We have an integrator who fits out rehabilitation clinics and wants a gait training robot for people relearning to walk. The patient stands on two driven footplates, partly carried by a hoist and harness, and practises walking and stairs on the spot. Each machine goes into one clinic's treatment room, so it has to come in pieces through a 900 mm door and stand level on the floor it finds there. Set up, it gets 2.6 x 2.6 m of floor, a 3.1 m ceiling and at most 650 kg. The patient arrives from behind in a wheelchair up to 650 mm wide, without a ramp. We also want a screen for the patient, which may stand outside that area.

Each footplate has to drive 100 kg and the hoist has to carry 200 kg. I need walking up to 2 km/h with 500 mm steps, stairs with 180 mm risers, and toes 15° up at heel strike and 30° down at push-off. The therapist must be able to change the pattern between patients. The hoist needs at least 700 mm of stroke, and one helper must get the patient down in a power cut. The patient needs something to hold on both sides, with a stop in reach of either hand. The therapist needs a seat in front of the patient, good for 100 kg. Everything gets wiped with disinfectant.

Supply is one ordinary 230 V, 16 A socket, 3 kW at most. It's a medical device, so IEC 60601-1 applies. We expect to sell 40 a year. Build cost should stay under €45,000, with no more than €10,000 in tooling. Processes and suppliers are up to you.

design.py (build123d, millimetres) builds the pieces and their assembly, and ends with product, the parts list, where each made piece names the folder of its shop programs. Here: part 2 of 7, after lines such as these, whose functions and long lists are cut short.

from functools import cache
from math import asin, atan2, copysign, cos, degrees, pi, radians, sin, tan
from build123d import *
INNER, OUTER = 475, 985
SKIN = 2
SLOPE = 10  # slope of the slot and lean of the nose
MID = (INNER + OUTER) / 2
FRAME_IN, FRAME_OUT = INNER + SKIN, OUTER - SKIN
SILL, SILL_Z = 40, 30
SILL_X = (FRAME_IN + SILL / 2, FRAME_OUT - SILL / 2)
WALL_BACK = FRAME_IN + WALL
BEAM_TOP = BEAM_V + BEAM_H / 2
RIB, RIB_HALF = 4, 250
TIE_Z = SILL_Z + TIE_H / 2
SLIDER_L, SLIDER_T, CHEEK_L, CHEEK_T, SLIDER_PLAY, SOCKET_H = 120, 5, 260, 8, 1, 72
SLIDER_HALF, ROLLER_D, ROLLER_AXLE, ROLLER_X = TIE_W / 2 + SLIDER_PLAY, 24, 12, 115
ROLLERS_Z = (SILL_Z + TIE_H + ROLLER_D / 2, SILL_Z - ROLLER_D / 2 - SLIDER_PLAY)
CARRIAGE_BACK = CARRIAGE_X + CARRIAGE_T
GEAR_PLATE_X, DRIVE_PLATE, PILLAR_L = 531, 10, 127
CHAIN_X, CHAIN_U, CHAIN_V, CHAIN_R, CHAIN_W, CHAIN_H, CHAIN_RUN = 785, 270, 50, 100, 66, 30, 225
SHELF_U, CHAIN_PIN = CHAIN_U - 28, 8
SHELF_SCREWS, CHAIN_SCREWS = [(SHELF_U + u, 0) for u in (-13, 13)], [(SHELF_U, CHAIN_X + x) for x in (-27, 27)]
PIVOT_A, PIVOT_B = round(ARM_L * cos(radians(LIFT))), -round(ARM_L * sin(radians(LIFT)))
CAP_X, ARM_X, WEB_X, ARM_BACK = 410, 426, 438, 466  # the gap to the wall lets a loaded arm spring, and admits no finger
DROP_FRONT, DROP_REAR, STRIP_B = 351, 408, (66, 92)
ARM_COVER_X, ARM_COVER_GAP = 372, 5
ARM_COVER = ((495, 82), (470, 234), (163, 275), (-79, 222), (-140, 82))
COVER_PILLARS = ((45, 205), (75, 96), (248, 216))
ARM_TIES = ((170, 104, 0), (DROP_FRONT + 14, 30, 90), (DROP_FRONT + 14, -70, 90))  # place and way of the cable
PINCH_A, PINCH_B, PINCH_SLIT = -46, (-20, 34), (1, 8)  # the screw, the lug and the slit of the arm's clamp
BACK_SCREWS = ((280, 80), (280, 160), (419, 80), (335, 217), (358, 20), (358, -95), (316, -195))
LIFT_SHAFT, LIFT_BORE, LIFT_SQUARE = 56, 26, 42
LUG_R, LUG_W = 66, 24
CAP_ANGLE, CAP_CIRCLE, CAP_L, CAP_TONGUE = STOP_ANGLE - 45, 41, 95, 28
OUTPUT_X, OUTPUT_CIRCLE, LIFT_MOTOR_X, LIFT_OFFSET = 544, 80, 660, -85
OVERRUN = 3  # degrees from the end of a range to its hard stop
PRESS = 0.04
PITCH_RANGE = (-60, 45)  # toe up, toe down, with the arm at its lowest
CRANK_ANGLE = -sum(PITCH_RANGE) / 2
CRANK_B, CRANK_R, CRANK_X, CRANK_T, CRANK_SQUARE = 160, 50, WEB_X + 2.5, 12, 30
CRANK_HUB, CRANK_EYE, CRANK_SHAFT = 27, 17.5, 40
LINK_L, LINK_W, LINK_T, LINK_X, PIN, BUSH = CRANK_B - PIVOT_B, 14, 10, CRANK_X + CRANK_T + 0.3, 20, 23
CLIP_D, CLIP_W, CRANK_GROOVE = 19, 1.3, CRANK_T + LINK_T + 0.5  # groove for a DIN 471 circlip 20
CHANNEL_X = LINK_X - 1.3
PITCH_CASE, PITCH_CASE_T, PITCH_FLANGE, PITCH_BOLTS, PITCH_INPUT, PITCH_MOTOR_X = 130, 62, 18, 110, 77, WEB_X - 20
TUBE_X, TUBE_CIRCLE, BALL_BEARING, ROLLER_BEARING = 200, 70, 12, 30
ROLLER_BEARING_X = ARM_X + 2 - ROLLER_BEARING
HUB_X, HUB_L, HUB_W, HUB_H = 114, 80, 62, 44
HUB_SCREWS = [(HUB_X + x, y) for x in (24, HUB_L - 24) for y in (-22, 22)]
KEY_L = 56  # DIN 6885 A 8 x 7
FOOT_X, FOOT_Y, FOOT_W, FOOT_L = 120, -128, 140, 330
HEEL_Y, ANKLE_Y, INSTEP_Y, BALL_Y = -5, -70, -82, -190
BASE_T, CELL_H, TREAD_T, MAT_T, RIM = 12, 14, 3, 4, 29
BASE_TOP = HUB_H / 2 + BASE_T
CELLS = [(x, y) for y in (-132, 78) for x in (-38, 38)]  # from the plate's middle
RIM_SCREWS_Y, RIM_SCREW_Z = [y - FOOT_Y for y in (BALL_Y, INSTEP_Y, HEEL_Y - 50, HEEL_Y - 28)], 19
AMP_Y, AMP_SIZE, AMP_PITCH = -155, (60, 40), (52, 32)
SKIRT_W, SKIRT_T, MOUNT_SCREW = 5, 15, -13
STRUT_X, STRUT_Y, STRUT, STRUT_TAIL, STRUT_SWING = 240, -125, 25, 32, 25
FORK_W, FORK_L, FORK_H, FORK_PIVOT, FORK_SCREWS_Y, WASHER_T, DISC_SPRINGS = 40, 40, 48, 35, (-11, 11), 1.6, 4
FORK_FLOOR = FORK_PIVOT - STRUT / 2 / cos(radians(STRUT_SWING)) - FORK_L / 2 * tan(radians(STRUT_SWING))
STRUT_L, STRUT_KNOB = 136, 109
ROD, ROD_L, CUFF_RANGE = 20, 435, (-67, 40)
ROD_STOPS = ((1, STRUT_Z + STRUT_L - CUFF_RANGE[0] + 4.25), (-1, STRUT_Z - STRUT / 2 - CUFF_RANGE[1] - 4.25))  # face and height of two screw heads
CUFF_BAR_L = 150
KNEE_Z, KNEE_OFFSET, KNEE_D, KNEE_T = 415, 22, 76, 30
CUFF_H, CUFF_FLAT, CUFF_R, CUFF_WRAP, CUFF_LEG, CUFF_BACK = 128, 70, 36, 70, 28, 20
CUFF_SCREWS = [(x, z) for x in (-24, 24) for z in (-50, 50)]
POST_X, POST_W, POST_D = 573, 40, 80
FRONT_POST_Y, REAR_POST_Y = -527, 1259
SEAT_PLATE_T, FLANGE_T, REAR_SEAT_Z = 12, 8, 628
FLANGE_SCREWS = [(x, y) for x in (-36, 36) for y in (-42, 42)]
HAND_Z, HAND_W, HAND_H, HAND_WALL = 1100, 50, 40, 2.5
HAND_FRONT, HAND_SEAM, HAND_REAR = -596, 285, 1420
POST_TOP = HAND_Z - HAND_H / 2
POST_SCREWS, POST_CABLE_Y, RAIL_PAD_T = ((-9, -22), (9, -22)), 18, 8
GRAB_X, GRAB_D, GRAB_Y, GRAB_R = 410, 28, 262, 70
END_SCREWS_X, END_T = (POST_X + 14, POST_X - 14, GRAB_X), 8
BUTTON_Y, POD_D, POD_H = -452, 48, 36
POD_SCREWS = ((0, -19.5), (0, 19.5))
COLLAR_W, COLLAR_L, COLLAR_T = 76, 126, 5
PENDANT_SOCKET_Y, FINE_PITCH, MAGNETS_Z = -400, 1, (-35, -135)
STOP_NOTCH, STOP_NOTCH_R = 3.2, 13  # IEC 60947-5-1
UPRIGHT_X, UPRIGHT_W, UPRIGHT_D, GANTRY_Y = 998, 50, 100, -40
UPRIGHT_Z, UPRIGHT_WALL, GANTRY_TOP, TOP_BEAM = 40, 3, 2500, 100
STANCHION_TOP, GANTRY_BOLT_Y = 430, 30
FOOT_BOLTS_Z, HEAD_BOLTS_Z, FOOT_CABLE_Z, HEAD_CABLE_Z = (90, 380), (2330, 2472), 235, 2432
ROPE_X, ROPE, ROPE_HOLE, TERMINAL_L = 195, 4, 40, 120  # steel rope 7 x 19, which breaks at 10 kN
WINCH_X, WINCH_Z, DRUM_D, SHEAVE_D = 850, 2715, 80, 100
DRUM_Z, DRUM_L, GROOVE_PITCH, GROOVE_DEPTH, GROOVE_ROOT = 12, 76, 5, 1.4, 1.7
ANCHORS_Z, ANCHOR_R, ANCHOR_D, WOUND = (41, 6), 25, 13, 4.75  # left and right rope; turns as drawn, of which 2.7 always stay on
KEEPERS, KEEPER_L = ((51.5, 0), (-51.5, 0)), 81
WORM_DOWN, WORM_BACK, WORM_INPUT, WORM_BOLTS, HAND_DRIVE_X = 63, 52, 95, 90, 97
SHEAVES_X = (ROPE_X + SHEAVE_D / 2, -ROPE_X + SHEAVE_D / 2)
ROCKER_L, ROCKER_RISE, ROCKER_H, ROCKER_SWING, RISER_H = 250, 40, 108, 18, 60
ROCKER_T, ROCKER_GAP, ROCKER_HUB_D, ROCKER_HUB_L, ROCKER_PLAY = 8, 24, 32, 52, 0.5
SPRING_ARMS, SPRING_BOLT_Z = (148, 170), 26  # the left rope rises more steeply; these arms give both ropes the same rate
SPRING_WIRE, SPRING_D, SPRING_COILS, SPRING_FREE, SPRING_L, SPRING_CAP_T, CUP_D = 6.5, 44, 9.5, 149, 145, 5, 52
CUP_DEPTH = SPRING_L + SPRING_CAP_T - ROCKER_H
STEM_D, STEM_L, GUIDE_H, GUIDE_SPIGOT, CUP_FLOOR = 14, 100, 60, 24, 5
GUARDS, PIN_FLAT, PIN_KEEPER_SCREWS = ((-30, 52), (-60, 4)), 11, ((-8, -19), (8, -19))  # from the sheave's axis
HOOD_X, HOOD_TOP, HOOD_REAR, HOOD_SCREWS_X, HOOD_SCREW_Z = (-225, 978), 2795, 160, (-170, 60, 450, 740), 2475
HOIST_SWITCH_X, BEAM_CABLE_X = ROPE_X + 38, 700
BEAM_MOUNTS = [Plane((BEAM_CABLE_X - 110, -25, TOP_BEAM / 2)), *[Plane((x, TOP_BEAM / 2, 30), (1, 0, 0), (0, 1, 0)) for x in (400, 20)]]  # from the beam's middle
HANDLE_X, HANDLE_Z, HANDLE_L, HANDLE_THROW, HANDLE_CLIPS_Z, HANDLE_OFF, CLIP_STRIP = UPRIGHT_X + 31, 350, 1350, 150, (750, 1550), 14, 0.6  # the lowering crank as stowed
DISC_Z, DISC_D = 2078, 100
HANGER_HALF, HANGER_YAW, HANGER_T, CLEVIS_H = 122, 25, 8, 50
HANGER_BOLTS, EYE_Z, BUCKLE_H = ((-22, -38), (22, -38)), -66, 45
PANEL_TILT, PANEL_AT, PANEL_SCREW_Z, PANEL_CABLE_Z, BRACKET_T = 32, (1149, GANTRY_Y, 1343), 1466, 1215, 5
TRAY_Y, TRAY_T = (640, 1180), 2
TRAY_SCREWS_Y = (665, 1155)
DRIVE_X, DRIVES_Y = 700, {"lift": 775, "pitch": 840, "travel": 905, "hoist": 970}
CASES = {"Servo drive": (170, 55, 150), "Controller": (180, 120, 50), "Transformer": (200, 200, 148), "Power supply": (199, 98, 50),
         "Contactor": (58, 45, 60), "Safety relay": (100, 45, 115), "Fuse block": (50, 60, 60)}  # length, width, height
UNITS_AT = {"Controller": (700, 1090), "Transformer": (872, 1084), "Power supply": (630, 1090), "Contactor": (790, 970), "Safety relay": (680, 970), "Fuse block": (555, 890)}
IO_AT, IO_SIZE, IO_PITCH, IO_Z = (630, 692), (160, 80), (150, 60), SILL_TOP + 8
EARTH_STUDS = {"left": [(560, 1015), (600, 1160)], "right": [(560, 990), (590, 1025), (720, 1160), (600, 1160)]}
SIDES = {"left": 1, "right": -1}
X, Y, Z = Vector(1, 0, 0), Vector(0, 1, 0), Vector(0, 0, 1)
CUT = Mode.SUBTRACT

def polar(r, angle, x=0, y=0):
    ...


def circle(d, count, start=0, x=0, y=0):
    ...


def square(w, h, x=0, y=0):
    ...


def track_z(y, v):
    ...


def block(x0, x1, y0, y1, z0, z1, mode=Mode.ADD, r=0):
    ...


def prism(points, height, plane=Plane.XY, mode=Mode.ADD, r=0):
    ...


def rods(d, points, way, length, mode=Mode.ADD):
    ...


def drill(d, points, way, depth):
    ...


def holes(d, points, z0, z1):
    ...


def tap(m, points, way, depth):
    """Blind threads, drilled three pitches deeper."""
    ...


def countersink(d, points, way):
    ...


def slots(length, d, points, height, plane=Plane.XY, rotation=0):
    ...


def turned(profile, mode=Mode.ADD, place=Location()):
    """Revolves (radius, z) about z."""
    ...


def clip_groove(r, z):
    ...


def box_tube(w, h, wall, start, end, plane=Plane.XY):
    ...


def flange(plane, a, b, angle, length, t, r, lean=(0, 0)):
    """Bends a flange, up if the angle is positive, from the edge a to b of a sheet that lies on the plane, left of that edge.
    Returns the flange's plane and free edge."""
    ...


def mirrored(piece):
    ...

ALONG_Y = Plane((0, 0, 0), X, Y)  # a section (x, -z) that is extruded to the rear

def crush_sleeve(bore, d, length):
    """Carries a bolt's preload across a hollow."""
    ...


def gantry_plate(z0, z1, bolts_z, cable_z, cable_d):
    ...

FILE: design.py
def make_drive_spacer():
    """Its spigot is plug-welded in the track wall."""
    length = GEAR_PLATE_X - WALL_BACK
    with BuildPart() as part:
        turned([(0, -7), (5.5, -7), (6, -6.5), (6, 0), (10, 0), (10, length - 0.5), (9.5, length), (0, length)])
        tap(8, [(0, 0, length)], -Z, 18)
    return part.part


def make_drive_pillar():
    with BuildPart() as part:
        rods(18, [(0, 0, 0)], Z, PILLAR_L)
        chamfer(part.edges().filter_by(GeomType.CIRCLE), 0.5)
        tap(8, [(0, 0, 0)], Z, 18)
        tap(8, [(0, 0, PILLAR_L)], -Z, 18)
    return part.part

def make_chain_shelf():
    """Carries the chain's moving end. Origin: on its top, in the carriage's back; y runs outward and z down."""
    reach = CHAIN_X + CHAIN_W / 2 + 6 - CARRIAGE_BACK
    with BuildPart() as part:
        block(-24, 24, 9, reach, 0, 4)
        flange(Plane.XY, (-24, 9), (24, 9), 90, 42, 4, 5)
        holes(5, [(0, x - CARRIAGE_BACK) for u, x in CHAIN_SCREWS], 0, 4)
        drill(6.6, [(u - SHELF_U, 0, CHAIN_V - CHAIN_H / 2 - v) for u, v in SHELF_SCREWS], Y, 4)
    return part.part


# Lift arm
def square_end(size, r, z0, z1, rotation=0):
    """Mills a shaft's end to a square."""
    with BuildSketch(Plane.XY.offset(z0)) as waste:
        Circle(size)
        RectangleRounded(size, size, r, rotation=rotation, mode=CUT)
    extrude(waste.sketch, z1 - z0, mode=CUT)


def make_lift_shaft():
    """z = 0 lies in the arm's face."""
    face, shoulder = OUTPUT_X - ARM_X, ARM_BACK - ARM_X
    r, bore = LIFT_SHAFT / 2, LIFT_BORE / 2
    with BuildPart() as part:
        turned([(bore, 2.5), (bore + 2, 0.5), (25.4, 0.5), (r, 3.1), (r, face - 15), (r + 3, face - 12), (LUG_R, face - 12), (LUG_R, face - 2), (49, face - 2), (49, face),
                (19.99, face), (19.99, face + 2.5), (19.5, face + 3), (bore + 1, face + 3), (bore, face + 2)])
        with BuildSketch(Plane.XY.offset(face - 12)) as waste:
            Circle(LUG_R + 5)
            Circle(50, mode=CUT)
            Rectangle(2 * LUG_R, LUG_W, align=(Align.MIN, Align.CENTER), mode=CUT)
            fillet(waste.vertices().filter_by(lambda v: 45 < v.X < 50), 3.5)
        extrude(amount=12, mode=CUT)
        square_end(LIFT_SQUARE - 0.1, 8, 0, shoulder, 45)
        holes(9, circle(OUTPUT_CIRCLE, 8, 22.5), face - 12, face)
        tap(5, [(x, y, 0.5) for x, y in circle(CAP_CIRCLE, 4)], Z, 11)
    return part.part


def crank_outline(angle=0):
    """The tangent flanks between the crank's hub and its eye."""
    lean = 90 - degrees(asin((CRANK_HUB - CRANK_EYE) / CRANK_R))
    eye = polar(CRANK_R, angle)
    return [polar(CRANK_HUB, angle - lean), polar(CRANK_EYE, angle - lean, *eye), polar(CRANK_EYE, angle + lean, *eye), polar(CRANK_HUB, angle + lean)]


def drop_outline(inset=0):
    """The drop member, from its front edge round the lower crank to its rear edge. Its lower end is"""
    boss = ((-42, 20), (-42, -22), (12, -66), (42, -66), (75, -30), (75, 30))
    return [(DROP_FRONT + inset, PIVOT_B + 56 - inset), *[(PIVOT_A + a - copysign(inset, a), PIVOT_B + b - copysign(inset, b)) for a, b in boss],
            (DROP_REAR - inset, PIVOT_B + 60 - inset)]


def crank_chamber(b, z0, z1):
    """The crank meets the chamber's flanks just past its range."""
    swing = (PITCH_RANGE[1] - PITCH_RANGE[0]) / 2 + OVERRUN
    tip, root = (Vector(p) for p in crank_outline(swing)[2:])
    half = [root, tip + (tip - root) * 0.2, *[Vector(polar(CRANK_R + CRANK_EYE + 3.5, a)) for a in (58, 35, 12)]]
    prism([(PIVOT_A + p.X, b + s * p.Y) for s in (1, -1) for p in half[::s]], z1 - z0, Plane.XY.offset(z0), CUT, r=7)
    holes(2 * CRANK_HUB + 4, [(PIVOT_A, b)], z0, z1)


@cache
def make_left_arm():
    """Origin: the lift axis in the face toward the lane."""
    web, t = WEB_X - ARM_X, ARM_BACK - ARM_X
    low, high = STRIP_B
    with BuildPart() as part:
        with BuildSketch() as outline:
            Polygon((36, 0), (36, low), (DROP_FRONT, low), *drop_outline(), (DROP_REAR, low - 24), (430, low), (430, 228), (30, 228), (-36, 110), (-36, 0), align=None)
            fillet([v for v in outline.vertices() if abs(v.Y) > 1], 14)
            Circle(36)
            with Locations((PINCH_A + 12, sum(PINCH_B) / 2)):
                RectangleRounded(48, PINCH_B[1] - PINCH_B[0], 3)
            with Locations((-36, PINCH_B[1] + 8.5)):  # room for the cutter and the screw's head
                SlotOverall(24, 17, mode=CUT)
            fillet([v for v in outline.vertices() if abs(v.Y - PINCH_B[0]) < 0.01 and -36 < v.X < 0], 8.5)
        extrude(amount=t)
        block(PIVOT_A - PITCH_INPUT - 2, 460, high, 260, 0, web, CUT, r=12)
        with BuildSketch():
            RectangleRounded(LIFT_SQUARE, LIFT_SQUARE, 7.5, rotation=CAP_ANGLE)
        extrude(amount=t, mode=CUT)
        block(PINCH_A - 20, 0, *PINCH_SLIT, 0, t, CUT)
        drill(11, [(PINCH_A, PINCH_SLIT[1], t / 2)], Y, PINCH_B[1] - PINCH_SLIT[1])
        drill(10, [(PINCH_A, PINCH_SLIT[0], t / 2)], -Y, PINCH_SLIT[0] - PINCH_B[0])
        block(89, PIVOT_A - PITCH_CASE / 2 + 8, CRANK_B - 43, CRANK_B + 43, 0, t - 6, CUT, r=11)
        block(-30, 110, CRANK_B - 17, CRANK_B + 17, 0, 9, CUT, r=11)  # room for the motor's plug
        crank_chamber(CRANK_B, web, t)
        crank_chamber(PIVOT_B, web + 2, t)
        block(PIVOT_A + 19, DROP_REAR - 3, PIVOT_B, CRANK_B, CHANNEL_X - ARM_X, t, CUT, r=7)
        block(PIVOT_A + 19, DROP_REAR + 5, high, CRANK_B, CHANNEL_X - ARM_X, t, CUT, r=7)
        holes(CRANK_SHAFT + 3, [(PIVOT_A, PIVOT_B)], 0, t)
        holes(52, [(PIVOT_A, PIVOT_B)], 0, 3)
        tap(6, [(a, b, 0) for a, b in circle(TUBE_CIRCLE, 6, 0, PIVOT_A, PIVOT_B)], Z, 16)
        holes(8, square(PITCH_BOLTS, PITCH_BOLTS, PIVOT_A, CRANK_B), web, t)
        tap(3, [(a, b, t) for a, b in BACK_SCREWS], -Z, 8)
        tap(5, [(a, b, 0) for a, b in COVER_PILLARS], Z, 11)
        tap(4, [(*polar(MOUNT_SCREW, way, a, b), 0) for a, b, way in ARM_TIES], Z, 10)
    return part.part


def make_right_arm():
    return mirrored(make_left_arm())


def make_root_cap():
    """Holds the arm on its square and leads the cables up under the cover, where they are tied to its tongue."""
    t, root = ARM_X - CAP_X, CAP_L - CAP_TONGUE
    with BuildPart() as part:
        with BuildSketch() as outline:
            Circle(32)
            Polygon(polar(32, -80), (root, -22), (root, -7), (CAP_L, -7), (CAP_L, 7), (root, 7), (root, 22), polar(32, 80), align=None)
            fillet([v for v in outline.vertices() if abs(v.X - root) < 0.01 and abs(v.Y) < 8], 6.5)
        extrude(amount=t)
        block(-13, CAP_L, -7.5, 7.5, 2, t, CUT, r=7)
        block(root - 4, CAP_L, -30, 30, 2, t, CUT)
        holes(5.5, circle(CAP_CIRCLE, 4, 45), 0, t)
        holes(10, circle(CAP_CIRCLE, 4, 45), 0, 5.5)
    return part.part


@cache
def make_left_arm_cover():
    depth, gap = INNER - ARM_COVER_GAP - ARM_COVER_X, 0.3
    with BuildSketch() as face:
        Polygon(*ARM_COVER, align=None)
        offset(amount=-2 * SKIN, kind=Kind.INTERSECTION)
    corners = [Vector(face.vertices().sort_by_distance(p)[0]) for p in ARM_COVER]
    with BuildPart() as part:
        extrude(face.sketch, SKIN, dir=Z)
        for a, b in zip(corners, corners[1:]):
            step = (b - a).normalized() * gap
            flange(Plane.XY, a + step, b - step, 90, depth - 2 * SKIN, SKIN, SKIN)
        holes(5.8, COVER_PILLARS, 0, SKIN)
    return part.part


def make_right_arm_cover():
    return mirrored(make_left_arm_cover())


@cache
def make_left_link_cover():
    with BuildPart() as part:
        prism([(268, 68), (DROP_FRONT + 1, 68), *drop_outline(1), (DROP_REAR - 1, 43), (429, 67), (429, 227), (268, 227)], SKIN, r=13)
        holes(3.4, BACK_SCREWS, 0, SKIN)
        countersink(6.72, [(a, b, SKIN) for a, b in BACK_SCREWS], -Z)  # flush heads: a loaded arm springs toward the wall
    return part.part


def make_right_link_cover():
    return mirrored(make_left_link_cover())


def make_crank():
    """In one piece with its pin."""
    r, end = PIN / 2 - 0.01, CRANK_GROOVE + CLIP_W + 1.2
    with BuildPart() as part:
        with BuildSketch():
            Circle(CRANK_HUB)
            Polygon(*crank_outline(), align=None)
            with Locations((CRANK_R, 0)):
                Circle(CRANK_EYE)
            RectangleRounded(CRANK_SQUARE, CRANK_SQUARE, 3.5, mode=CUT)
        extrude(amount=CRANK_T)
        turned([(0, CRANK_T), (r, CRANK_T), *clip_groove(r, CRANK_GROOVE), (r, end - 0.3), (r - 0.3, end), (0, end)], place=Pos(CRANK_R, 0))
    return part.part


def make_pitch_link():
    eyes = [(0, LINK_L / 2), (0, -LINK_L / 2)]
    with BuildPart() as part:
        with BuildSketch() as outline:
            Rectangle(LINK_W, LINK_L)
            with Locations(*eyes):
                Circle(CRANK_EYE - 0.5)
            fillet([v for v in outline.vertices() if abs(abs(v.X) - LINK_W / 2) < 0.01], 20)
        extrude(amount=LINK_T)
        holes(BUSH, eyes, 0, LINK_T)
    return part.part


def make_cross_tube():
    """Press seats for a 6005 ball bearing at the footplate and a 5005 roller bearing at the crank."""
    face, seat, deep = ARM_X - TUBE_X, 23.49, ROLLER_BEARING_X - TUBE_X
    with BuildPart() as part:
        turned([(24, 0), (26.5, 0), (27, 0.5), (27, 18), (23, 28), (23, deep - 16), (27, deep - 6), (27, face - 10), (41, face - 10), (41.5, face - 9.5), (41.5, face),
                (25.99, face), (25.99, face + 1.6), (25.6, face + 2), (23.9, face + 2), (seat, face + 1.6), (seat, deep), (18, deep), (18, BALL_BEARING + 0.3),
                (seat, BALL_BEARING + 0.3), (seat, 0.5)])
        holes(6.6, circle(TUBE_CIRCLE, 6), face - 10, face)
    return part.part


def make_pitch_shaft():
    collar, crank = ARM_X + 2 - HUB_X, CRANK_X - HUB_X
    end, r = crank + CRANK_T - 0.5, CRANK_SHAFT / 2
    with BuildPart() as part:
        turned([(0, 1), (11.7, 1), (12.495, 1.8), (12.495, collar), (15, collar), (15, collar + 2), (r, collar + 7), (r, end - 2), (r - 2, end), (0, end)])
        square_end(CRANK_SQUARE + PRESS, 4, crank, end)
        slots(KEY_L, 8, [(HUB_L / 2, 0)], 5, Plane((8.5, 0, 0), Z, X))
        tap(8, [(0, 0, 1)], Z, 18)
        tap(8, [(0, 0, end)], -Z, 18)
    return part.part


def make_shaft_spacer():
    length = TUBE_X - HUB_X - HUB_L
    with BuildPart() as part:
        turned([(12.6, 0), (15.5, 0), (15.5, length), (12.6, length)])
    return part.part


def make_bearing_spacer():
    """Lies between the inner rings, so that the hub's screw doesn't load the balls."""
    length = ROLLER_BEARING_X - TUBE_X - BALL_BEARING
    with BuildPart() as part:
        turned([(13, 0), (15, 0), (15, length), (13, length)])
    return part.part


def keyway(length, angle=0):
    """DIN 6885, 8 wide, in a 25 bore."""
    prism([(0, -4), (15.8, -4), (15.8, 4), (0, 4)], length, Plane.XY.rotated((0, 0, angle)), CUT)


def make_plate_hub():
    """The keyway lies on +x, in line with the crank; the seat of the base plate is level."""
    level = Plane.XY.rotated((0, 0, -CRANK_ANGLE))
    with BuildPart() as part:
        prism(square(HUB_W, HUB_H), HUB_L, level)
        holes(25, [(0, 0)], 0, HUB_L)
        keyway(HUB_L)
        tap(8, [level.from_local_coords((y, HUB_H / 2, x - HUB_X)) for x, y in HUB_SCREWS], -level.y_dir, 17)
    return part.part


# Footplates: x and y as in the product
AMP_SCREWS = square(*AMP_PITCH[::-1], FOOT_X, AMP_Y)
PLATE_MOUNT = Pos(FOOT_X + 45, 0, BASE_TOP)


def make_base_plate():
    x0, x1, y0, y1 = FOOT_X - FOOT_W / 2, FOOT_X + FOOT_W / 2, FOOT_Y - FOOT_L / 2, FOOT_Y + FOOT_L / 2
    with BuildPart() as part:
        ear = [(x1, 55), (STRUT_X - FORK_W / 2, FORK_L / 2 + 1), (STRUT_X + FORK_W / 2 + 2, FORK_L / 2 + 1)]
        prism([(x0, y0), (x1, y0), *[(x, ANKLE_Y - y) for x, y in ear], (ear[2][0], ANKLE_Y + 30), (x1, ANKLE_Y + 30), (x1, y1), (x0, y1)], BASE_T, r=6)
        holes(4, [(PLATE_MOUNT.position.X + MOUNT_SCREW, 0)], 0, BASE_T)
        holes(9, HUB_SCREWS, 0, BASE_T)
        holes(6.6, [(FOOT_X + x, FOOT_Y + y) for x, y in CELLS], 0, BASE_T)
        holes(6.6, [(STRUT_X, ANKLE_Y + y) for y in FORK_SCREWS_Y], 0, BASE_T)
        holes(3, AMP_SCREWS, 0, BASE_T)
    return part.part


def make_tread():
    r = 4
    half = FOOT_W / 2 - TREAD_T - r
    with BuildPart() as part:
        block(-half, half, -FOOT_L / 2, FOOT_L / 2, 0, TREAD_T)
        for s in (1, -1):
            flange(Plane.XY, *[(s * half, y) for y in (-FOOT_L / 2, HEEL_Y - 17 - FOOT_Y)[::s]], 90, RIM - TREAD_T - r, TREAD_T, r, (0.5, 0)[::s])
            block(s * half - 4, s * half + 4, HEEL_Y - 17 - FOOT_Y, HEEL_Y - 13 - FOOT_Y, 0, TREAD_T, CUT)  # bend relief
        holes(6.6, CELLS, 0, TREAD_T)
        drill(6.4, [(-FOOT_W, y, RIM_SCREW_Z) for y in RIM_SCREWS_Y], X, 2 * FOOT_W)
    return part.part


def make_tread_skirt():
    """Soft closed-cell foam round the load cells and the lacquered amplifier."""
    width, length = FOOT_W - 16, FOOT_L - 2
    with BuildPart() as part:
        prism(square(width, length), SKIRT_T, r=8)
        prism(square(width - 2 * SKIRT_W, length - 2 * SKIRT_W), SKIRT_T, mode=CUT, r=3)
        block(0, FOOT_W, -FOOT_Y - 2.5, -FOOT_Y + 2.5, 0, SKIRT_T, CUT)
    return part.part


def make_tread_mat():
    with BuildPart() as part:
        prism(square(FOOT_W - 16, FOOT_L - 4), MAT_T, r=6)
        holes(13, CELLS, 0, MAT_T)
    return part.part


def make_heel_stop():
    """Origin: over the plate's middle, at the height of its screws."""
    r = 16
    plane = Plane((0, HEEL_Y - FOOT_Y + SKIN, 0), X, -Y)
    half = FOOT_W / 2 - r
    with BuildPart() as part:
        prism([(-half, -11), (half, -11), (half, 48), (-half, 48)], SKIN, plane)
        flange(plane, (half, -11), (half, 48), 90, 42, SKIN, r, (0, 0.42))
        flange(plane, (-half, 48), (-half, -11), 90, 42, SKIN, r, (0.42, 0))
        drill(5.5, [(-FOOT_W, y, 0) for y in RIM_SCREWS_Y[2:]], X, 2 * FOOT_W)
    return part.part


def make_strut_fork():
    """Its bolt lies plumb under the ankle, so that the cuff keeps its place on the shin."""
    with BuildPart() as part:
        prism(square(FORK_W, FORK_L), FORK_H, r=3)
        prism(square(STRUT + 2 * WASHER_T + 0.8, FORK_L, 0.4), FORK_H, Plane.XY.offset(FORK_FLOOR), CUT)
        drill(13.1, [(0, 0, FORK_PIVOT)], X, FORK_W)
        drill(8.1, [(0, 0, FORK_PIVOT)], -X, FORK_W)
        holes(6, [(0, y) for y in FORK_SCREWS_Y], 0, FORK_H)
    return part.part


def make_strut_foot():
    """Reaches from the strut back to its pivot, the origin."""
    with BuildPart() as part:
        block(-STRUT / 2, STRUT / 2, STRUT_Y + STRUT / 2 - ANKLE_Y, STRUT_TAIL, -STRUT / 2, STRUT / 2)
        drill(8.1, [(-STRUT, 0, 0)], X, 2 * STRUT)
    return part.part


def make_strut_tube():
    with BuildPart() as part:
        box_tube(STRUT, STRUT, 2, -STRUT / 2, STRUT_L)
        drill(9, [(0, 0, STRUT_KNOB)], -Y, STRUT)
    return part.part


def make_knob_boss():
    with BuildPart() as part:
        turned([(4, 0), (8, 0), (8, 11.5), (7.5, 12), (4, 12)])
    return part.part


def make_strut_rod():
    """Origin: at the height of the cuff bar."""
    with BuildPart() as part:
        box_tube(ROD, ROD, 2, 24 - ROD_L, 24)
        drill(5.5, [(-ROD, 0, z) for z in (-14, 14)], X, 2 * ROD)
        for s, z in ROD_STOPS:
            drill(5, [(0, 0, z - KNEE_Z)], Y * s, ROD)
    return part.part


def make_knee_head():
    with BuildPart() as part:
        rods(KNEE_D, [(0, 0, 0)], Z, KNEE_T)
        chamfer(part.edges().filter_by(GeomType.CIRCLE), 2)
        block(KNEE_OFFSET - ROD / 2, KNEE_D, -KNEE_D, KNEE_D, KNEE_T - ROD, KNEE_T, CUT)
        holes(8.5, [(0, 0)], 0, KNEE_T)
        holes(5, [(KNEE_OFFSET, -14), (KNEE_OFFSET, 14)], 0, KNEE_T)
    return part.part


def make_cuff_bar():
    with BuildPart() as part:
        turned([(0, 0), (24, 0), (25, 1), (25, 10), (23, 12), (13, 12), (10.95, 14), (10.95, CUFF_BAR_L - 1), (10, CUFF_BAR_L), (0, CUFF_BAR_L)])
        tap(8, [(0, 0, 0)], Z, 18)
        tap(8, [(0, 0, CUFF_BAR_L)], -Z, 18)
    return part.part


def make_cuff_saddle():
    """Origin: on the cuff bar's axis, which runs along z; +x points to the shin."""
    with BuildPart() as part:
        with BuildSketch() as section:
            Circle(17)
            Rectangle(CUFF_BACK, 34, align=(Align.MIN, Align.CENTER))
            with Locations((CUFF_BACK - 3, 0)):
                Rectangle(6, 118)
            fillet([v for v in section.vertices() if abs(v.X - CUFF_BACK + 6) < 0.01 and abs(v.Y) < 20], 8.5)
        extrude(amount=CUFF_FLAT / 2 - 2, both=True)
        holes(22, [(0, 0)], -CUFF_FLAT, CUFF_FLAT)
        drill(5.5, [(0, z, x) for x, z in CUFF_SCREWS], X, CUFF_BACK)
        drill(6, [(0, 0, 0)], -Y, 20)
    return part.part


def cuff_sheet(t, r, height, hole):
    with BuildPart() as part:
        prism(square(CUFF_FLAT, height), t)
        for s in (1, -1):
            wing, *_ = flange(Plane.XY, (s * CUFF_FLAT / 2, -s * height / 2), (s * CUFF_FLAT / 2, s * height / 2), CUFF_WRAP, CUFF_LEG, t, r, (0.6, 0.6))
            drill(hole, [wing.from_local_coords((CUFF_LEG / 2, height / 2))], wing.z_dir, t)
        holes(hole, CUFF_SCREWS, 0, t)
    return part.part


def make_cuff_shell():
    return cuff_sheet(SKIN, CUFF_R, CUFF_H, 6.4)


def make_cuff_pad():
    return cuff_sheet(8, CUFF_R - 8, CUFF_H + 6, 11)


# Handrails
FRONT_FLANGE_V = BEAM_TOP + SEAT_PLATE_T + FLANGE_T


def make_front_post():
    """Origin: the middle of its top."""
    length = POST_TOP - track_z(FRONT_POST_Y, FRONT_FLANGE_V)
    with BuildPart() as part:
        box_tube(POST_W, POST_D, 2, -length - 20, 0)
        split(bisect_by=Plane((0, 0, -length), z_dir=(0, *polar(1, 90 + SLOPE))))
    return part.part


def make_rear_post():
    with BuildPart() as part:
        box_tube(POST_W, POST_D, 2, REAR_SEAT_Z + SEAT_PLATE_T + FLANGE_T - POST_TOP, 0)
    return part.part


def make_post_flange():
    with BuildPart() as part:
        prism(square(98, 112), FLANGE_T, r=8)
        holes(9, FLANGE_SCREWS, 0, FLANGE_T)
        holes(30, [(0, 0)], 0, FLANGE_T)
    return part.part


def make_post_plug():
    with BuildPart() as part:
        prism(square(POST_W - 4.2, POST_D - 4.2), 10, r=3)
        holes(8, POST_SCREWS, 0, 10)
        slots(32, 22, [(0, POST_CABLE_Y - 3)], 10, rotation=90)
    return part.part


def collar(opening):
    with BuildPart() as part:
        prism(square(COLLAR_W, COLLAR_L), COLLAR_T, r=10)
        prism(square(POST_W + 0.6, opening), COLLAR_T, mode=CUT, r=3)
    return part.part


def make_front_collar():
    return collar(POST_D + 8)


def make_rear_collar():
    return collar(POST_D + 0.6)


def rail_tube(y0, y1, post_y):
    box_tube(HAND_W, HAND_H, HAND_WALL, y0, y1, ALONG_Y)
    screws = [(x, post_y + y, 0) for x, y in POST_SCREWS]
    drill(9, screws, -Z, HAND_H)
    drill(14, screws, Z, HAND_H)


def front_handrail(socket):
    with BuildPart() as part:
        rail_tube(HAND_FRONT, HAND_SEAM, FRONT_POST_Y)
        drill(28, [(0, FRONT_POST_Y + POST_CABLE_Y + 4, 0)], -Z, HAND_H)
        drill(28, [(0, BUTTON_Y, 0)], Z, HAND_H)
        drill(4.5, [(x, BUTTON_Y + y, 0) for x, y in POD_SCREWS], Z, HAND_H)
        drill(8, [(x, BUTTON_Y + y, 0) for x, y in POD_SCREWS], -Z, HAND_H)
        if socket:
            drill(12, [(0, PENDANT_SOCKET_Y, 0)], -Z, HAND_H)
    return part.part


def make_left_handrail():
    return front_handrail(True)


def make_right_handrail():
    return front_handrail(False)


def make_rear_handrail():
    with BuildPart() as part:
        rail_tube(HAND_SEAM + RIB, HAND_REAR, REAR_POST_Y)
    return part.part


def make_rail_joint():
    with BuildPart() as part:
        prism(square(HAND_W + 2, HAND_H + 2), RIB, r=5)
        holes(16, [(0, 0)], 0, RIB)
    return part.part


def make_rail_plug():
    with BuildPart() as part:
        prism(square(HAND_W - 2 * HAND_WALL - 0.2, HAND_H - 2 * HAND_WALL - 0.2), 10, r=3)
        holes(8, [(x - POST_X, 0) for x in END_SCREWS_X[:2]], 0, 10)
    return part.part


def make_rail_pad():
    """Lies under the heads of a post's screws, tack-welded through the handrail's access holes."""
    with BuildPart() as part:
        prism(square(HAND_W - 4 * HAND_WALL, 30, 0, POST_SCREWS[0][1]), RAIL_PAD_T, r=3)
        holes(9, POST_SCREWS, 0, RAIL_PAD_T)
    return part.part


def make_grab_bar():
    """Origin: its front end."""
    run, reach = GRAB_Y - HAND_FRONT, POST_X - HAND_W / 2 - GRAB_X
    with BuildPart() as part:
        with BuildLine():
            FilletPolyline((0, 0), (0, run), (reach, run), radius=GRAB_R)
        with BuildSketch(ALONG_Y):
            Circle(GRAB_D / 2)
            Circle(GRAB_D / 2 - 2, mode=CUT)
        sweep()
    return part.part


def make_grab_bar_plug():
    r = GRAB_D / 2 - 2.05
    with BuildPart() as part:
        turned([(4, 0), (r, 0), (r, 15), (r - 1, 16), (4, 16)])
    return part.part


def make_rail_end_plate():
    with BuildPart() as part:
        block(GRAB_X - 20 - POST_X, HAND_W / 2, -HAND_H / 2, HAND_H / 2, 0, END_T)
        fillet(part.edges().filter_by(Axis.Z).group_by(Axis.X)[0], 16)
        fillet(part.edges().filter_by(Axis.Z).group_by(Axis.X)[-1], 4)
        holes(8.6, [(x - POST_X, 0) for x in END_SCREWS_X], 0, END_T)
        countersink(17.92, [(x - POST_X, 0, END_T) for x in END_SCREWS_X], -Z)
    return part.part


def make_button_pod():
    r = POD_D / 2
    with BuildPart() as part:
        turned([(15.5, 0), (r, 0), (r, POD_H - 5), (r - 5, POD_H), (11.15, POD_H), (11.15, POD_H - 3), (15.5, POD_H - 3)])  # 22.3 hole, IEC 60947-5-1
        tap(4, POD_SCREWS, Z, 12)
        block(0, STOP_NOTCH_R, -STOP_NOTCH / 2, STOP_NOTCH / 2, POD_H - 3, POD_H, CUT)
    return part.part


# Gantry
def upright(panel):
    with BuildPart() as part:
        box_tube(UPRIGHT_W, UPRIGHT_D, UPRIGHT_WALL, UPRIGHT_Z, GANTRY_TOP)
        drill(20.2, [(-UPRIGHT_W, y, z) for z in FOOT_BOLTS_Z + HEAD_BOLTS_Z for y in (-GANTRY_BOLT_Y, GANTRY_BOLT_Y)], X, 2 * UPRIGHT_W)
        if panel:
            drill(40, [(0, 0, FOOT_CABLE_Z), (0, 0, HEAD_CABLE_Z)], -X, UPRIGHT_W)
            drill(6, [(0, y, PANEL_SCREW_Z) for y in (-30, 0, 30)], X, UPRIGHT_W)
            drill(20, [(0, 0, PANEL_CABLE_Z)], X, UPRIGHT_W)
            drill(5, [(HANDLE_X - UPRIGHT_X - UPRIGHT_W / 2, 0, z) for z in HANDLE_CLIPS_Z], Y, UPRIGHT_D)
    return part.part


def make_left_upright():
    return upright(True)


def make_right_upright():
    return upright(False)


def make_upright_sleeve():
    return crush_sleeve(13, 20, UPRIGHT_W)


def make_clamp_bar():
    with BuildPart() as part:
        prism(square(UPRIGHT_D - 4, 44), 8, r=6)
        holes(13.5, [(-GANTRY_BOLT_Y, 0), (GANTRY_BOLT_Y, 0)], 0, 8)
    return part.part


def make_top_beam():
    half = TOP_BEAM / 2
    with BuildPart() as part:
        box_tube(TOP_BEAM, TOP_BEAM, 3, -FRAME_OUT, FRAME_OUT, Plane.YZ)
        holes(ROPE_HOLE, [(ROPE_X, 0), (-ROPE_X, 0)], -half, half)
        drill(40, [(BEAM_CABLE_X, 0, 0)], Z, half)
        drill(CUP_D, [(SHEAVES_X[0] + ROCKER_L - SPRING_ARMS[0], 0, 0)], Z, half)
        drill(5, [(x, -half, HOOD_SCREW_Z - GANTRY_TOP + half) for x in HOOD_SCREWS_X], Y, TOP_BEAM)
        drill(12, [(HOIST_SWITCH_X, 0, 0)], -Z, half)
        for mount in BEAM_MOUNTS:
            drill(4, [mount.origin + X * MOUNT_SCREW], -mount.z_dir, 5)
    return part.part


def make_beam_end_plate():
    return gantry_plate(-200, 5, [z - GANTRY_TOP for z in HEAD_BOLTS_Z], HEAD_CABLE_Z - GANTRY_TOP, 50)


def make_rope_guide():
    """Steadies the rope and sleeves it through the beam, apart from the cables. Its barbed skirt snaps under the beam."""
    r, barb = ROPE_HOLE / 2, -TOP_BEAM - 0.3
    with BuildPart() as part:
        turned([(r - 1.3, -TOP_BEAM - 5), (r - 0.4, -TOP_BEAM - 5), (r + 0.4, barb - 1), (r + 0.4, barb), (r - 0.1, barb), (r - 0.1, 0), (r + 2, 0), (r + 2, 5), (9, 26),
                (6, 26), (6, 6), (15, 6), (15, barb + 21), (r - 1.3, barb + 6)])
    return part.part


def make_winch_plate():
    with BuildPart() as part:
        block(-64, 64, GANTRY_TOP - 60 - WINCH_Z, 62, 0, 10, r=8)
        holes(8, KEEPERS, 0, 10)
        holes(9, square(WORM_BOLTS, WORM_BOLTS), 0, 10)
        holes(50.5, [(0, 0)], 0, 10)
    return part.part


def by_sheave(*points):
    """Points given from the sheave's axis, in the rocker."""
    return [(x - ROCKER_L, z + ROCKER_RISE) for x, z in points]


def make_sheave_cheek():
    """One side of a rocker. Origin: its pivot. The leg under the pivot stops it at the top, the foot under the sheave at the bottom."""
    foot = [polar(ROCKER_H, -90 - ROCKER_SWING, *polar(x, -ROCKER_SWING)) for x in (-245, -225)]
    with BuildPart() as part:
        prism([(30, -ROCKER_H), (30, 10), (14, 25), *by_sheave((18, 19), (-21, 66), (-39, 63), (-74, 8), (-70, -8), (-24, -12)), *foot,
               (-224, 20), (-24, -14), (-10, -28), (14, -ROCKER_H)], ROCKER_T, r=3)
        holes(ROCKER_HUB_D + 0.2, [(0, 0)], 0, ROCKER_T)
        holes(PIN, by_sheave((0, 0)), 0, ROCKER_T)
        holes(10.2, by_sheave(*GUARDS), 0, ROCKER_T)
        holes(5, by_sheave(*PIN_KEEPER_SCREWS), 0, ROCKER_T)
        holes(8.2, [(-arm, SPRING_BOLT_Z) for arm in SPRING_ARMS], 0, ROCKER_T)
    return part.part


def make_rope_guard():
    """Ties a rocker's cheeks together and keeps a slack rope in the sheave."""
    with BuildPart() as part:
        rods(10, [(0, 0, 0)], Z, ROCKER_GAP + 2 * ROCKER_T)
    return part.part


def make_rocker_hub():
    return crush_sleeve(BUSH, ROCKER_HUB_D, ROCKER_HUB_L)


def make_rocker_lug():
    with BuildPart() as part:
        prism([(-35, -ROCKER_H), (35, -ROCKER_H), (20, 22), (-20, 22)], ROCKER_T)
        fillet(part.edges().filter_by(Axis.Z).group_by(Axis.Y)[-1], 15)
        holes(PIN + 0.3, [(0, 0)], 0, ROCKER_T)
        holes(5, PIN_KEEPER_SCREWS, 0, ROCKER_T)
    return part.part


def make_rocker_riser():
    """Origin: on its axis, under the rocker's pivot."""
    with BuildPart() as part:
        box_tube(TOP_BEAM, RISER_H, 3, -ROCKER_L - 5, 45, Plane.YZ)
        drill(CUP_D, [(-SPRING_ARMS[1], 0, 0)], Z, RISER_H)
    return part.part


def make_pin_keeper():
    """Lies against the flat of a pin's head. So the load pin's measuring axis stays on the rope's resultant, and the rocker turns on its bushes."""
    with BuildPart() as part:
        block(-15, 15, -PIN_FLAT - 16, -PIN_FLAT - 0.1, 0, 4, r=2)
        holes(5.5, PIN_KEEPER_SCREWS, 0, 4)
    return part.part


def make_relief_spring():
    return make_ring(SPRING_D - 2 * SPRING_WIRE, SPRING_D, SPRING_L)


def make_spring_cup():
    """Hangs in the beam by its rim."""
    r, bore, foot = CUP_D / 2 - 0.1, SPRING_D / 2 + 1, -CUP_DEPTH - CUP_FLOOR
    with BuildPart() as part:
        turned([(GUIDE_SPIGOT / 2, foot), (r - 1, foot), (r, foot + 1), (r, 0), (r + 3, 0), (r + 3, 4), (bore + 1, 4), (bore, 3), (bore, -CUP_DEPTH), (GUIDE_SPIGOT / 2, -CUP_DEPTH)])
    return part.part


def make_spring_guide():
    """Stands in the spring. Its lip guides the cap's stem, so that the spring can't buckle."""
    r, spigot, lip, bore = SPRING_D / 2 - SPRING_WIRE - 1, GUIDE_SPIGOT / 2 + 0.04, STEM_D / 2 + 0.2, STEM_D / 2 + 2.5
    with BuildPart() as part:
        turned([(bore, -CUP_FLOOR), (spigot - 0.5, -CUP_FLOOR), (spigot, 1 - CUP_FLOOR), (spigot, 0), (r, 0), (r, GUIDE_H - 4), (r - 2, GUIDE_H),
                (lip + 1, GUIDE_H), (lip, GUIDE_H - 1), (lip, GUIDE_H - 5), (bore, GUIDE_H - 5)])
    return part.part


def make_spring_cap():
    """Origin: on the spring. It swivels on its bolt between the rocker's cheeks."""
    spigot, boss, bolt, stem = SPRING_D / 2 - SPRING_WIRE - 0.5, ROCKER_GAP / 2 - 0.3, SPRING_CAP_T + SPRING_BOLT_Z, STEM_D / 2
    with BuildPart() as part:
        turned([(0, -STEM_L), (stem - 1, -STEM_L), (stem, 1 - STEM_L), (stem, -10), (spigot - 1, -10), (spigot, -9), (spigot, 0), (SPRING_D / 2, 0), (SPRING_D / 2, SPRING_CAP_T),
                (boss, SPRING_CAP_T), (boss, bolt + 9), (boss - 1, bolt + 10), (0, bolt + 10)])
        drill(8.2, [(0, -ROCKER_GAP, bolt)], Y, 2 * ROCKER_GAP)
    return part.part


def drum_blank():
    """Each rope enters by a radial hole and ends in a swaged ball, which lies sunk in the long pocket."""
    r = (DRUM_D - ROPE) / 2 + GROOVE_DEPTH
    with BuildPart() as part:
        turned([(12.5, 0.5), (13, 0), (r - 2, 0), (r, 2), (r, DRUM_L - 2), (r - 2, DRUM_L), (12.5, DRUM_L)])
        keyway(DRUM_L)
        holes(ANCHOR_D, [(-ANCHOR_R, 0)], 0, DRUM_L)
        drill(ROPE + 0.3, [(-ANCHOR_R, 0, z) for z in ANCHORS_Z], -X, r)
    return part.part


def make_drum():
    """One right-hand groove takes both ropes, one behind the other, in a single layer."""
    root, rise = (DRUM_D - ROPE) / 2, GROOVE_DEPTH + 0.1
    with BuildPart() as turn:
        with BuildLine():
            Helix(GROOVE_PITCH, GROOVE_PITCH, root)
        with BuildSketch(Plane.XZ):
            Polygon((root, -GROOVE_ROOT / 2), (root + rise, -GROOVE_ROOT / 2 - rise), (root + rise, GROOVE_ROOT / 2 + rise), (root, GROOVE_ROOT / 2), align=None)
        sweep(is_frenet=True)
    with BuildPart() as part:
        add(drum_blank())
        for k in range(-2, DRUM_L // GROOVE_PITCH + 1):
            with Locations((0, 0, ANCHORS_Z[1] + (k - 0.5) * GROOVE_PITCH)):
                add(turn.part, mode=CUT)
    return part.part


def make_rope_keeper():
    """Stands 1.5 off the wound ropes, so that no turn can leave its groove."""
    return crush_sleeve(9, 16, KEEPER_L)


def make_winch_hood():
    """Roof and ends. Origin: on its top."""
    x0, x1 = HOOD_X
    y0, y1 = GANTRY_Y - TOP_BEAM / 2, HOOD_REAR
    with BuildPart() as part:
        block(x0, x1, y0, y1, -SKIN, 0)
        for a, b in (((x1, y0), (x1, y1)), ((x0, y1), (x0, y0))):
            flange(Plane.XY.offset(-SKIN), a, b, -90, HOOD_TOP - GANTRY_TOP - 6, SKIN, SKIN)
    return part.part


def make_hood_side():
    with BuildPart() as part:
        block(HOOD_X[0] - 2 * SKIN, HOOD_X[1] + 2 * SKIN, HOOD_SCREW_Z - 14 - HOOD_TOP, 0, 0, SKIN, r=2 * SKIN)
        holes(6.5, [(x, HOOD_SCREW_Z - HOOD_TOP) for x in HOOD_SCREWS_X], 0, SKIN)
    return part.part


def make_striker_disc():
    with BuildPart() as part:
        rods(DISC_D, [(0, 0, 0)], Z, 8)
        holes(13, [(0, 0)], 0, 8)
    return part.part


def make_hanger_clevis():
    """Origin: the middle of its top."""
    with BuildPart() as part:
        block(-36, 36, -14, 14, -CLEVIS_H, 0, r=5)
        block(-40, 40, -HANGER_T / 2 - 0.2, HANGER_T / 2 + 0.2, -CLEVIS_H, -22, CUT)
        holes(12, [(0, 0)], -22, 0)
        holes(14, [(0, 0)], -CLEVIS_H, -22)
        drill(8.5, [(x, -14, z) for x, z in HANGER_BOLTS], Y, 28)
    return part.part


HANGER_EYES = [(s * HANGER_HALF, EYE_Z) for s in (-1, 1)]


def make_hanger():
    end = HANGER_HALF + 16
    with BuildPart() as part:
        with BuildSketch() as outline:
            with BuildLine():
                ThreePointArc((-end, -56), (0, -24), (end, -56))
                Line((end, -56), (end, -88))
                ThreePointArc((end, -88), (0, -62), (-end, -88))
                Line((-end, -88), (-end, -56))
            make_face()
            fillet(outline.vertices(), 6)
        extrude(amount=HANGER_T / 2, both=True)
        holes(9, [*HANGER_BOLTS, *HANGER_EYES], -HANGER_T, HANGER_T)
    return part.part


def make_panel_bracket():
    """Origin: the middle of the VESA 75 face; y runs up the panel."""
    t = r = BRACKET_T
    turn = 90 - PANEL_TILT
    with BuildPart() as part:
        block(-48, 48, -48, 58, -t, 0)
        holes(4.5, square(75, 75), -t, 0)
        reach = PANEL_AT[0] - UPRIGHT_X - UPRIGHT_W - 58 * sin(radians(PANEL_TILT)) - (t + r) * (1 + cos(radians(PANEL_TILT)))
        flange(*flange(Plane.XY.offset(-t), (48, 58), (-48, 58), -turn, reach, t, r), 90, 80, t, r)
        screws = [(PANEL.inverse() * Pos(UPRIGHT_X + UPRIGHT_W, GANTRY_Y + y, PANEL_SCREW_Z)).position for y in (-30, 0, 30)]
        drill(6.6, screws, Vector(0, *polar(1, 90 + PANEL_TILT)), t)
    return part.part


PANEL = Plane(PANEL_AT, Y, (cos(radians(PANEL_TILT)), 0, sin(radians(PANEL_TILT)))).location


# Seat slider
def make_seat_slider():
    """Origin: the middle of its underside."""
    with BuildPart() as part:
        block(-SLIDER_L / 2, SLIDER_L / 2, -SLIDER_HALF, SLIDER_HALF, 0, SLIDER_T)
    return part.part

def make_slider_cheek():
    top, bottom = ROLLERS_Z[0] + 12, ROLLERS_Z[1] - 12
    with BuildPart() as part:
        block(-CHEEK_L / 2, CHEEK_L / 2, bottom, top, 0, CHEEK_T, r=10)
        for z0, z1 in ((bottom - 20, SILL_Z + 4), (SEAT_FOOT, top + 20)):
            block(20 - ROLLER_X, ROLLER_X - 20, z0, z1, 0, CHEEK_T, CUT, r=10)
        holes(8.5, [(ROLLER_X, z) for z in ROLLERS_Z], 0, CHEEK_T)
        holes(8, [*[(-ROLLER_X, z) for z in ROLLERS_Z], (0, TIE_Z)], 0, CHEEK_T)
    return part.part


@cache
def make_slider_roller():
    return crush_sleeve(ROLLER_AXLE + 0.2, ROLLER_D, 2 * SLIDER_HALF - 1)


def make_slider_spacer():
    return crush_sleeve(8.2, ROLLER_AXLE, 2 * SLIDER_HALF)


def make_seat_socket():
    """Cone 1:20 for a DIN 4550 gas spring."""
    with BuildPart() as part:
        turned([(25 - SOCKET_H / 40, 0), (29, 0), (29, SOCKET_H - 1), (28, SOCKET_H), (25, SOCKET_H)])
    return part.part


# Electrical trays
def ear_screws(unit, place=(0, 0)):
    return [(place[0] + s * (CASES[unit][0] / 2 + 6), place[1]) for s in (1, -1)]


def unit_screws(side):
    drives = [("Servo drive", (DRIVE_X, y)) for axis, y in DRIVES_Y.items() if side == "left" or axis != "hoist"]
    others = [(unit, UNITS_AT[unit]) for unit in ("Fuse block", *(("Controller",) if side == "left" else ("Power supply", "Contactor", "Safety relay")))]
    return [p for unit in drives + others for p in ear_screws(*unit)]


def tray(side):
    s, half, lip = SIDES[side], 244, 205
    y0, y1 = TRAY_Y[0] + 4, TRAY_Y[1] - 4
    with BuildPart() as part:
        block(-half, half, y0, y1, 0, TRAY_T, r=4)
        flange(Plane.XY, (-lip, y0), (lip, y0), -90, 14, TRAY_T, TRAY_T)
        flange(Plane.XY, (lip, y1), (-lip, y1), -90, 14, TRAY_T, TRAY_T)
        for d, points in ((6, [(x, y) for x in SILL_X for y in TRAY_SCREWS_Y]), (4.2, square(*IO_PITCH, *IO_AT)), (5, EARTH_STUDS[side]), (4, unit_screws(side))):
            holes(d, [(s * (x - MID), y) for x, y in points], 0, TRAY_T)
        if side == "right":
            x, y = UNITS_AT["Transformer"]
            holes(9, [(MID - x, y)], 0, TRAY_T)
    return part.part


def make_left_tray():
    return tray("left")


def make_right_tray():
    return tray("right")


def bare_board(size, pitch):
    with BuildPart() as part:
        prism(square(*size), 1.6)
        holes(3.2, square(*pitch), 0, 1.6)
    return part.part


def make_io_board():
    return bare_board(IO_SIZE, IO_PITCH)


def make_amplifier_board():
    return bare_board(AMP_SIZE, AMP_PITCH)


# Standard parts
CAP_HEAD = {3: (5.5, 2.5), 4: (7, 3), 5: (8.5, 4), 6: (10, 5), 8: (13, 6), 10: (16, 8), 12: (18, 10)}  # head, key
HEX_HEAD = {8: (13, 5.3)}  # flats, height
BUTTON_HEAD = {3: (5.7, 1.65, 2), 4: (7.6, 2.2, 2.5), 5: (9.5, 2.75, 3), 6: (10.5, 3.3, 4), 8: (14, 4.4, 5)}  # head, height, key
NUTS = {"ISO4032 M4": (7, 3.2), "ISO4032 M5": (8, 4.7), "ISO4032 M8": (13, 6.8), "ISO4032 M12": (18, 10.8), "ISO7040 M8": (13, 6.8)}


@cache
def make_screw(name):
    kind, size = name.split(" M")
    m, length = map(int, size.split("x"))
    shank = [(0, -length), (0.4 * m, -length), (m / 2, 0.1 * m - length)]
    with BuildPart() as part:
        if kind == "ISO4762":
            (head, key), top = CAP_HEAD[m], m
            turned(shank + [(m / 2, 0), (head / 2, 0), (head / 2, top), (0, top)])
        elif kind == "ISO4017":
            (flats, top), key = HEX_HEAD[m], 0
            turned(shank + [(m / 2, 0), (0, 0)])
            prism(circle(flats / cos(pi / 6), 6), top)
        elif kind == "ISO7380":
            head, top, key = BUTTON_HEAD[m]
            turned(shank + [(m / 2, 0), (head / 2, 0), (head / 2, 0.15 * top), (0.42 * head, 0.55 * top), (0.24 * head, top), (0, top)])
        else:
            top, key = 0, 0.6 * m
            turned(shank + [(m / 2, -0.62 * m), (1.12 * m, 0), (0, 0)])
        if key:
            prism(circle(key / cos(pi / 6), 6), 0.4 * m, Plane.XY.offset(top - 0.4 * m), CUT)
    return part.part


@cache
def make_nut(name):
    (flats, height), m = NUTS[name], int(name.split("M")[1])
    with BuildPart() as part:
        prism(circle(flats / cos(pi / 6), 6), height)
        if name.startswith("ISO7040"):
            turned([(0, height), (6.1, height), (5.2, 9.2), (0, 9.2)])
        holes(m, [(0, 0)], 0, 2 * height)
    return part.part


def make_thin_nut():
    with BuildPart() as part:
        prism(circle(17 / cos(pi / 6), 6), 4)
        holes(12, [(0, 0)], 0, 4)
    return part.part
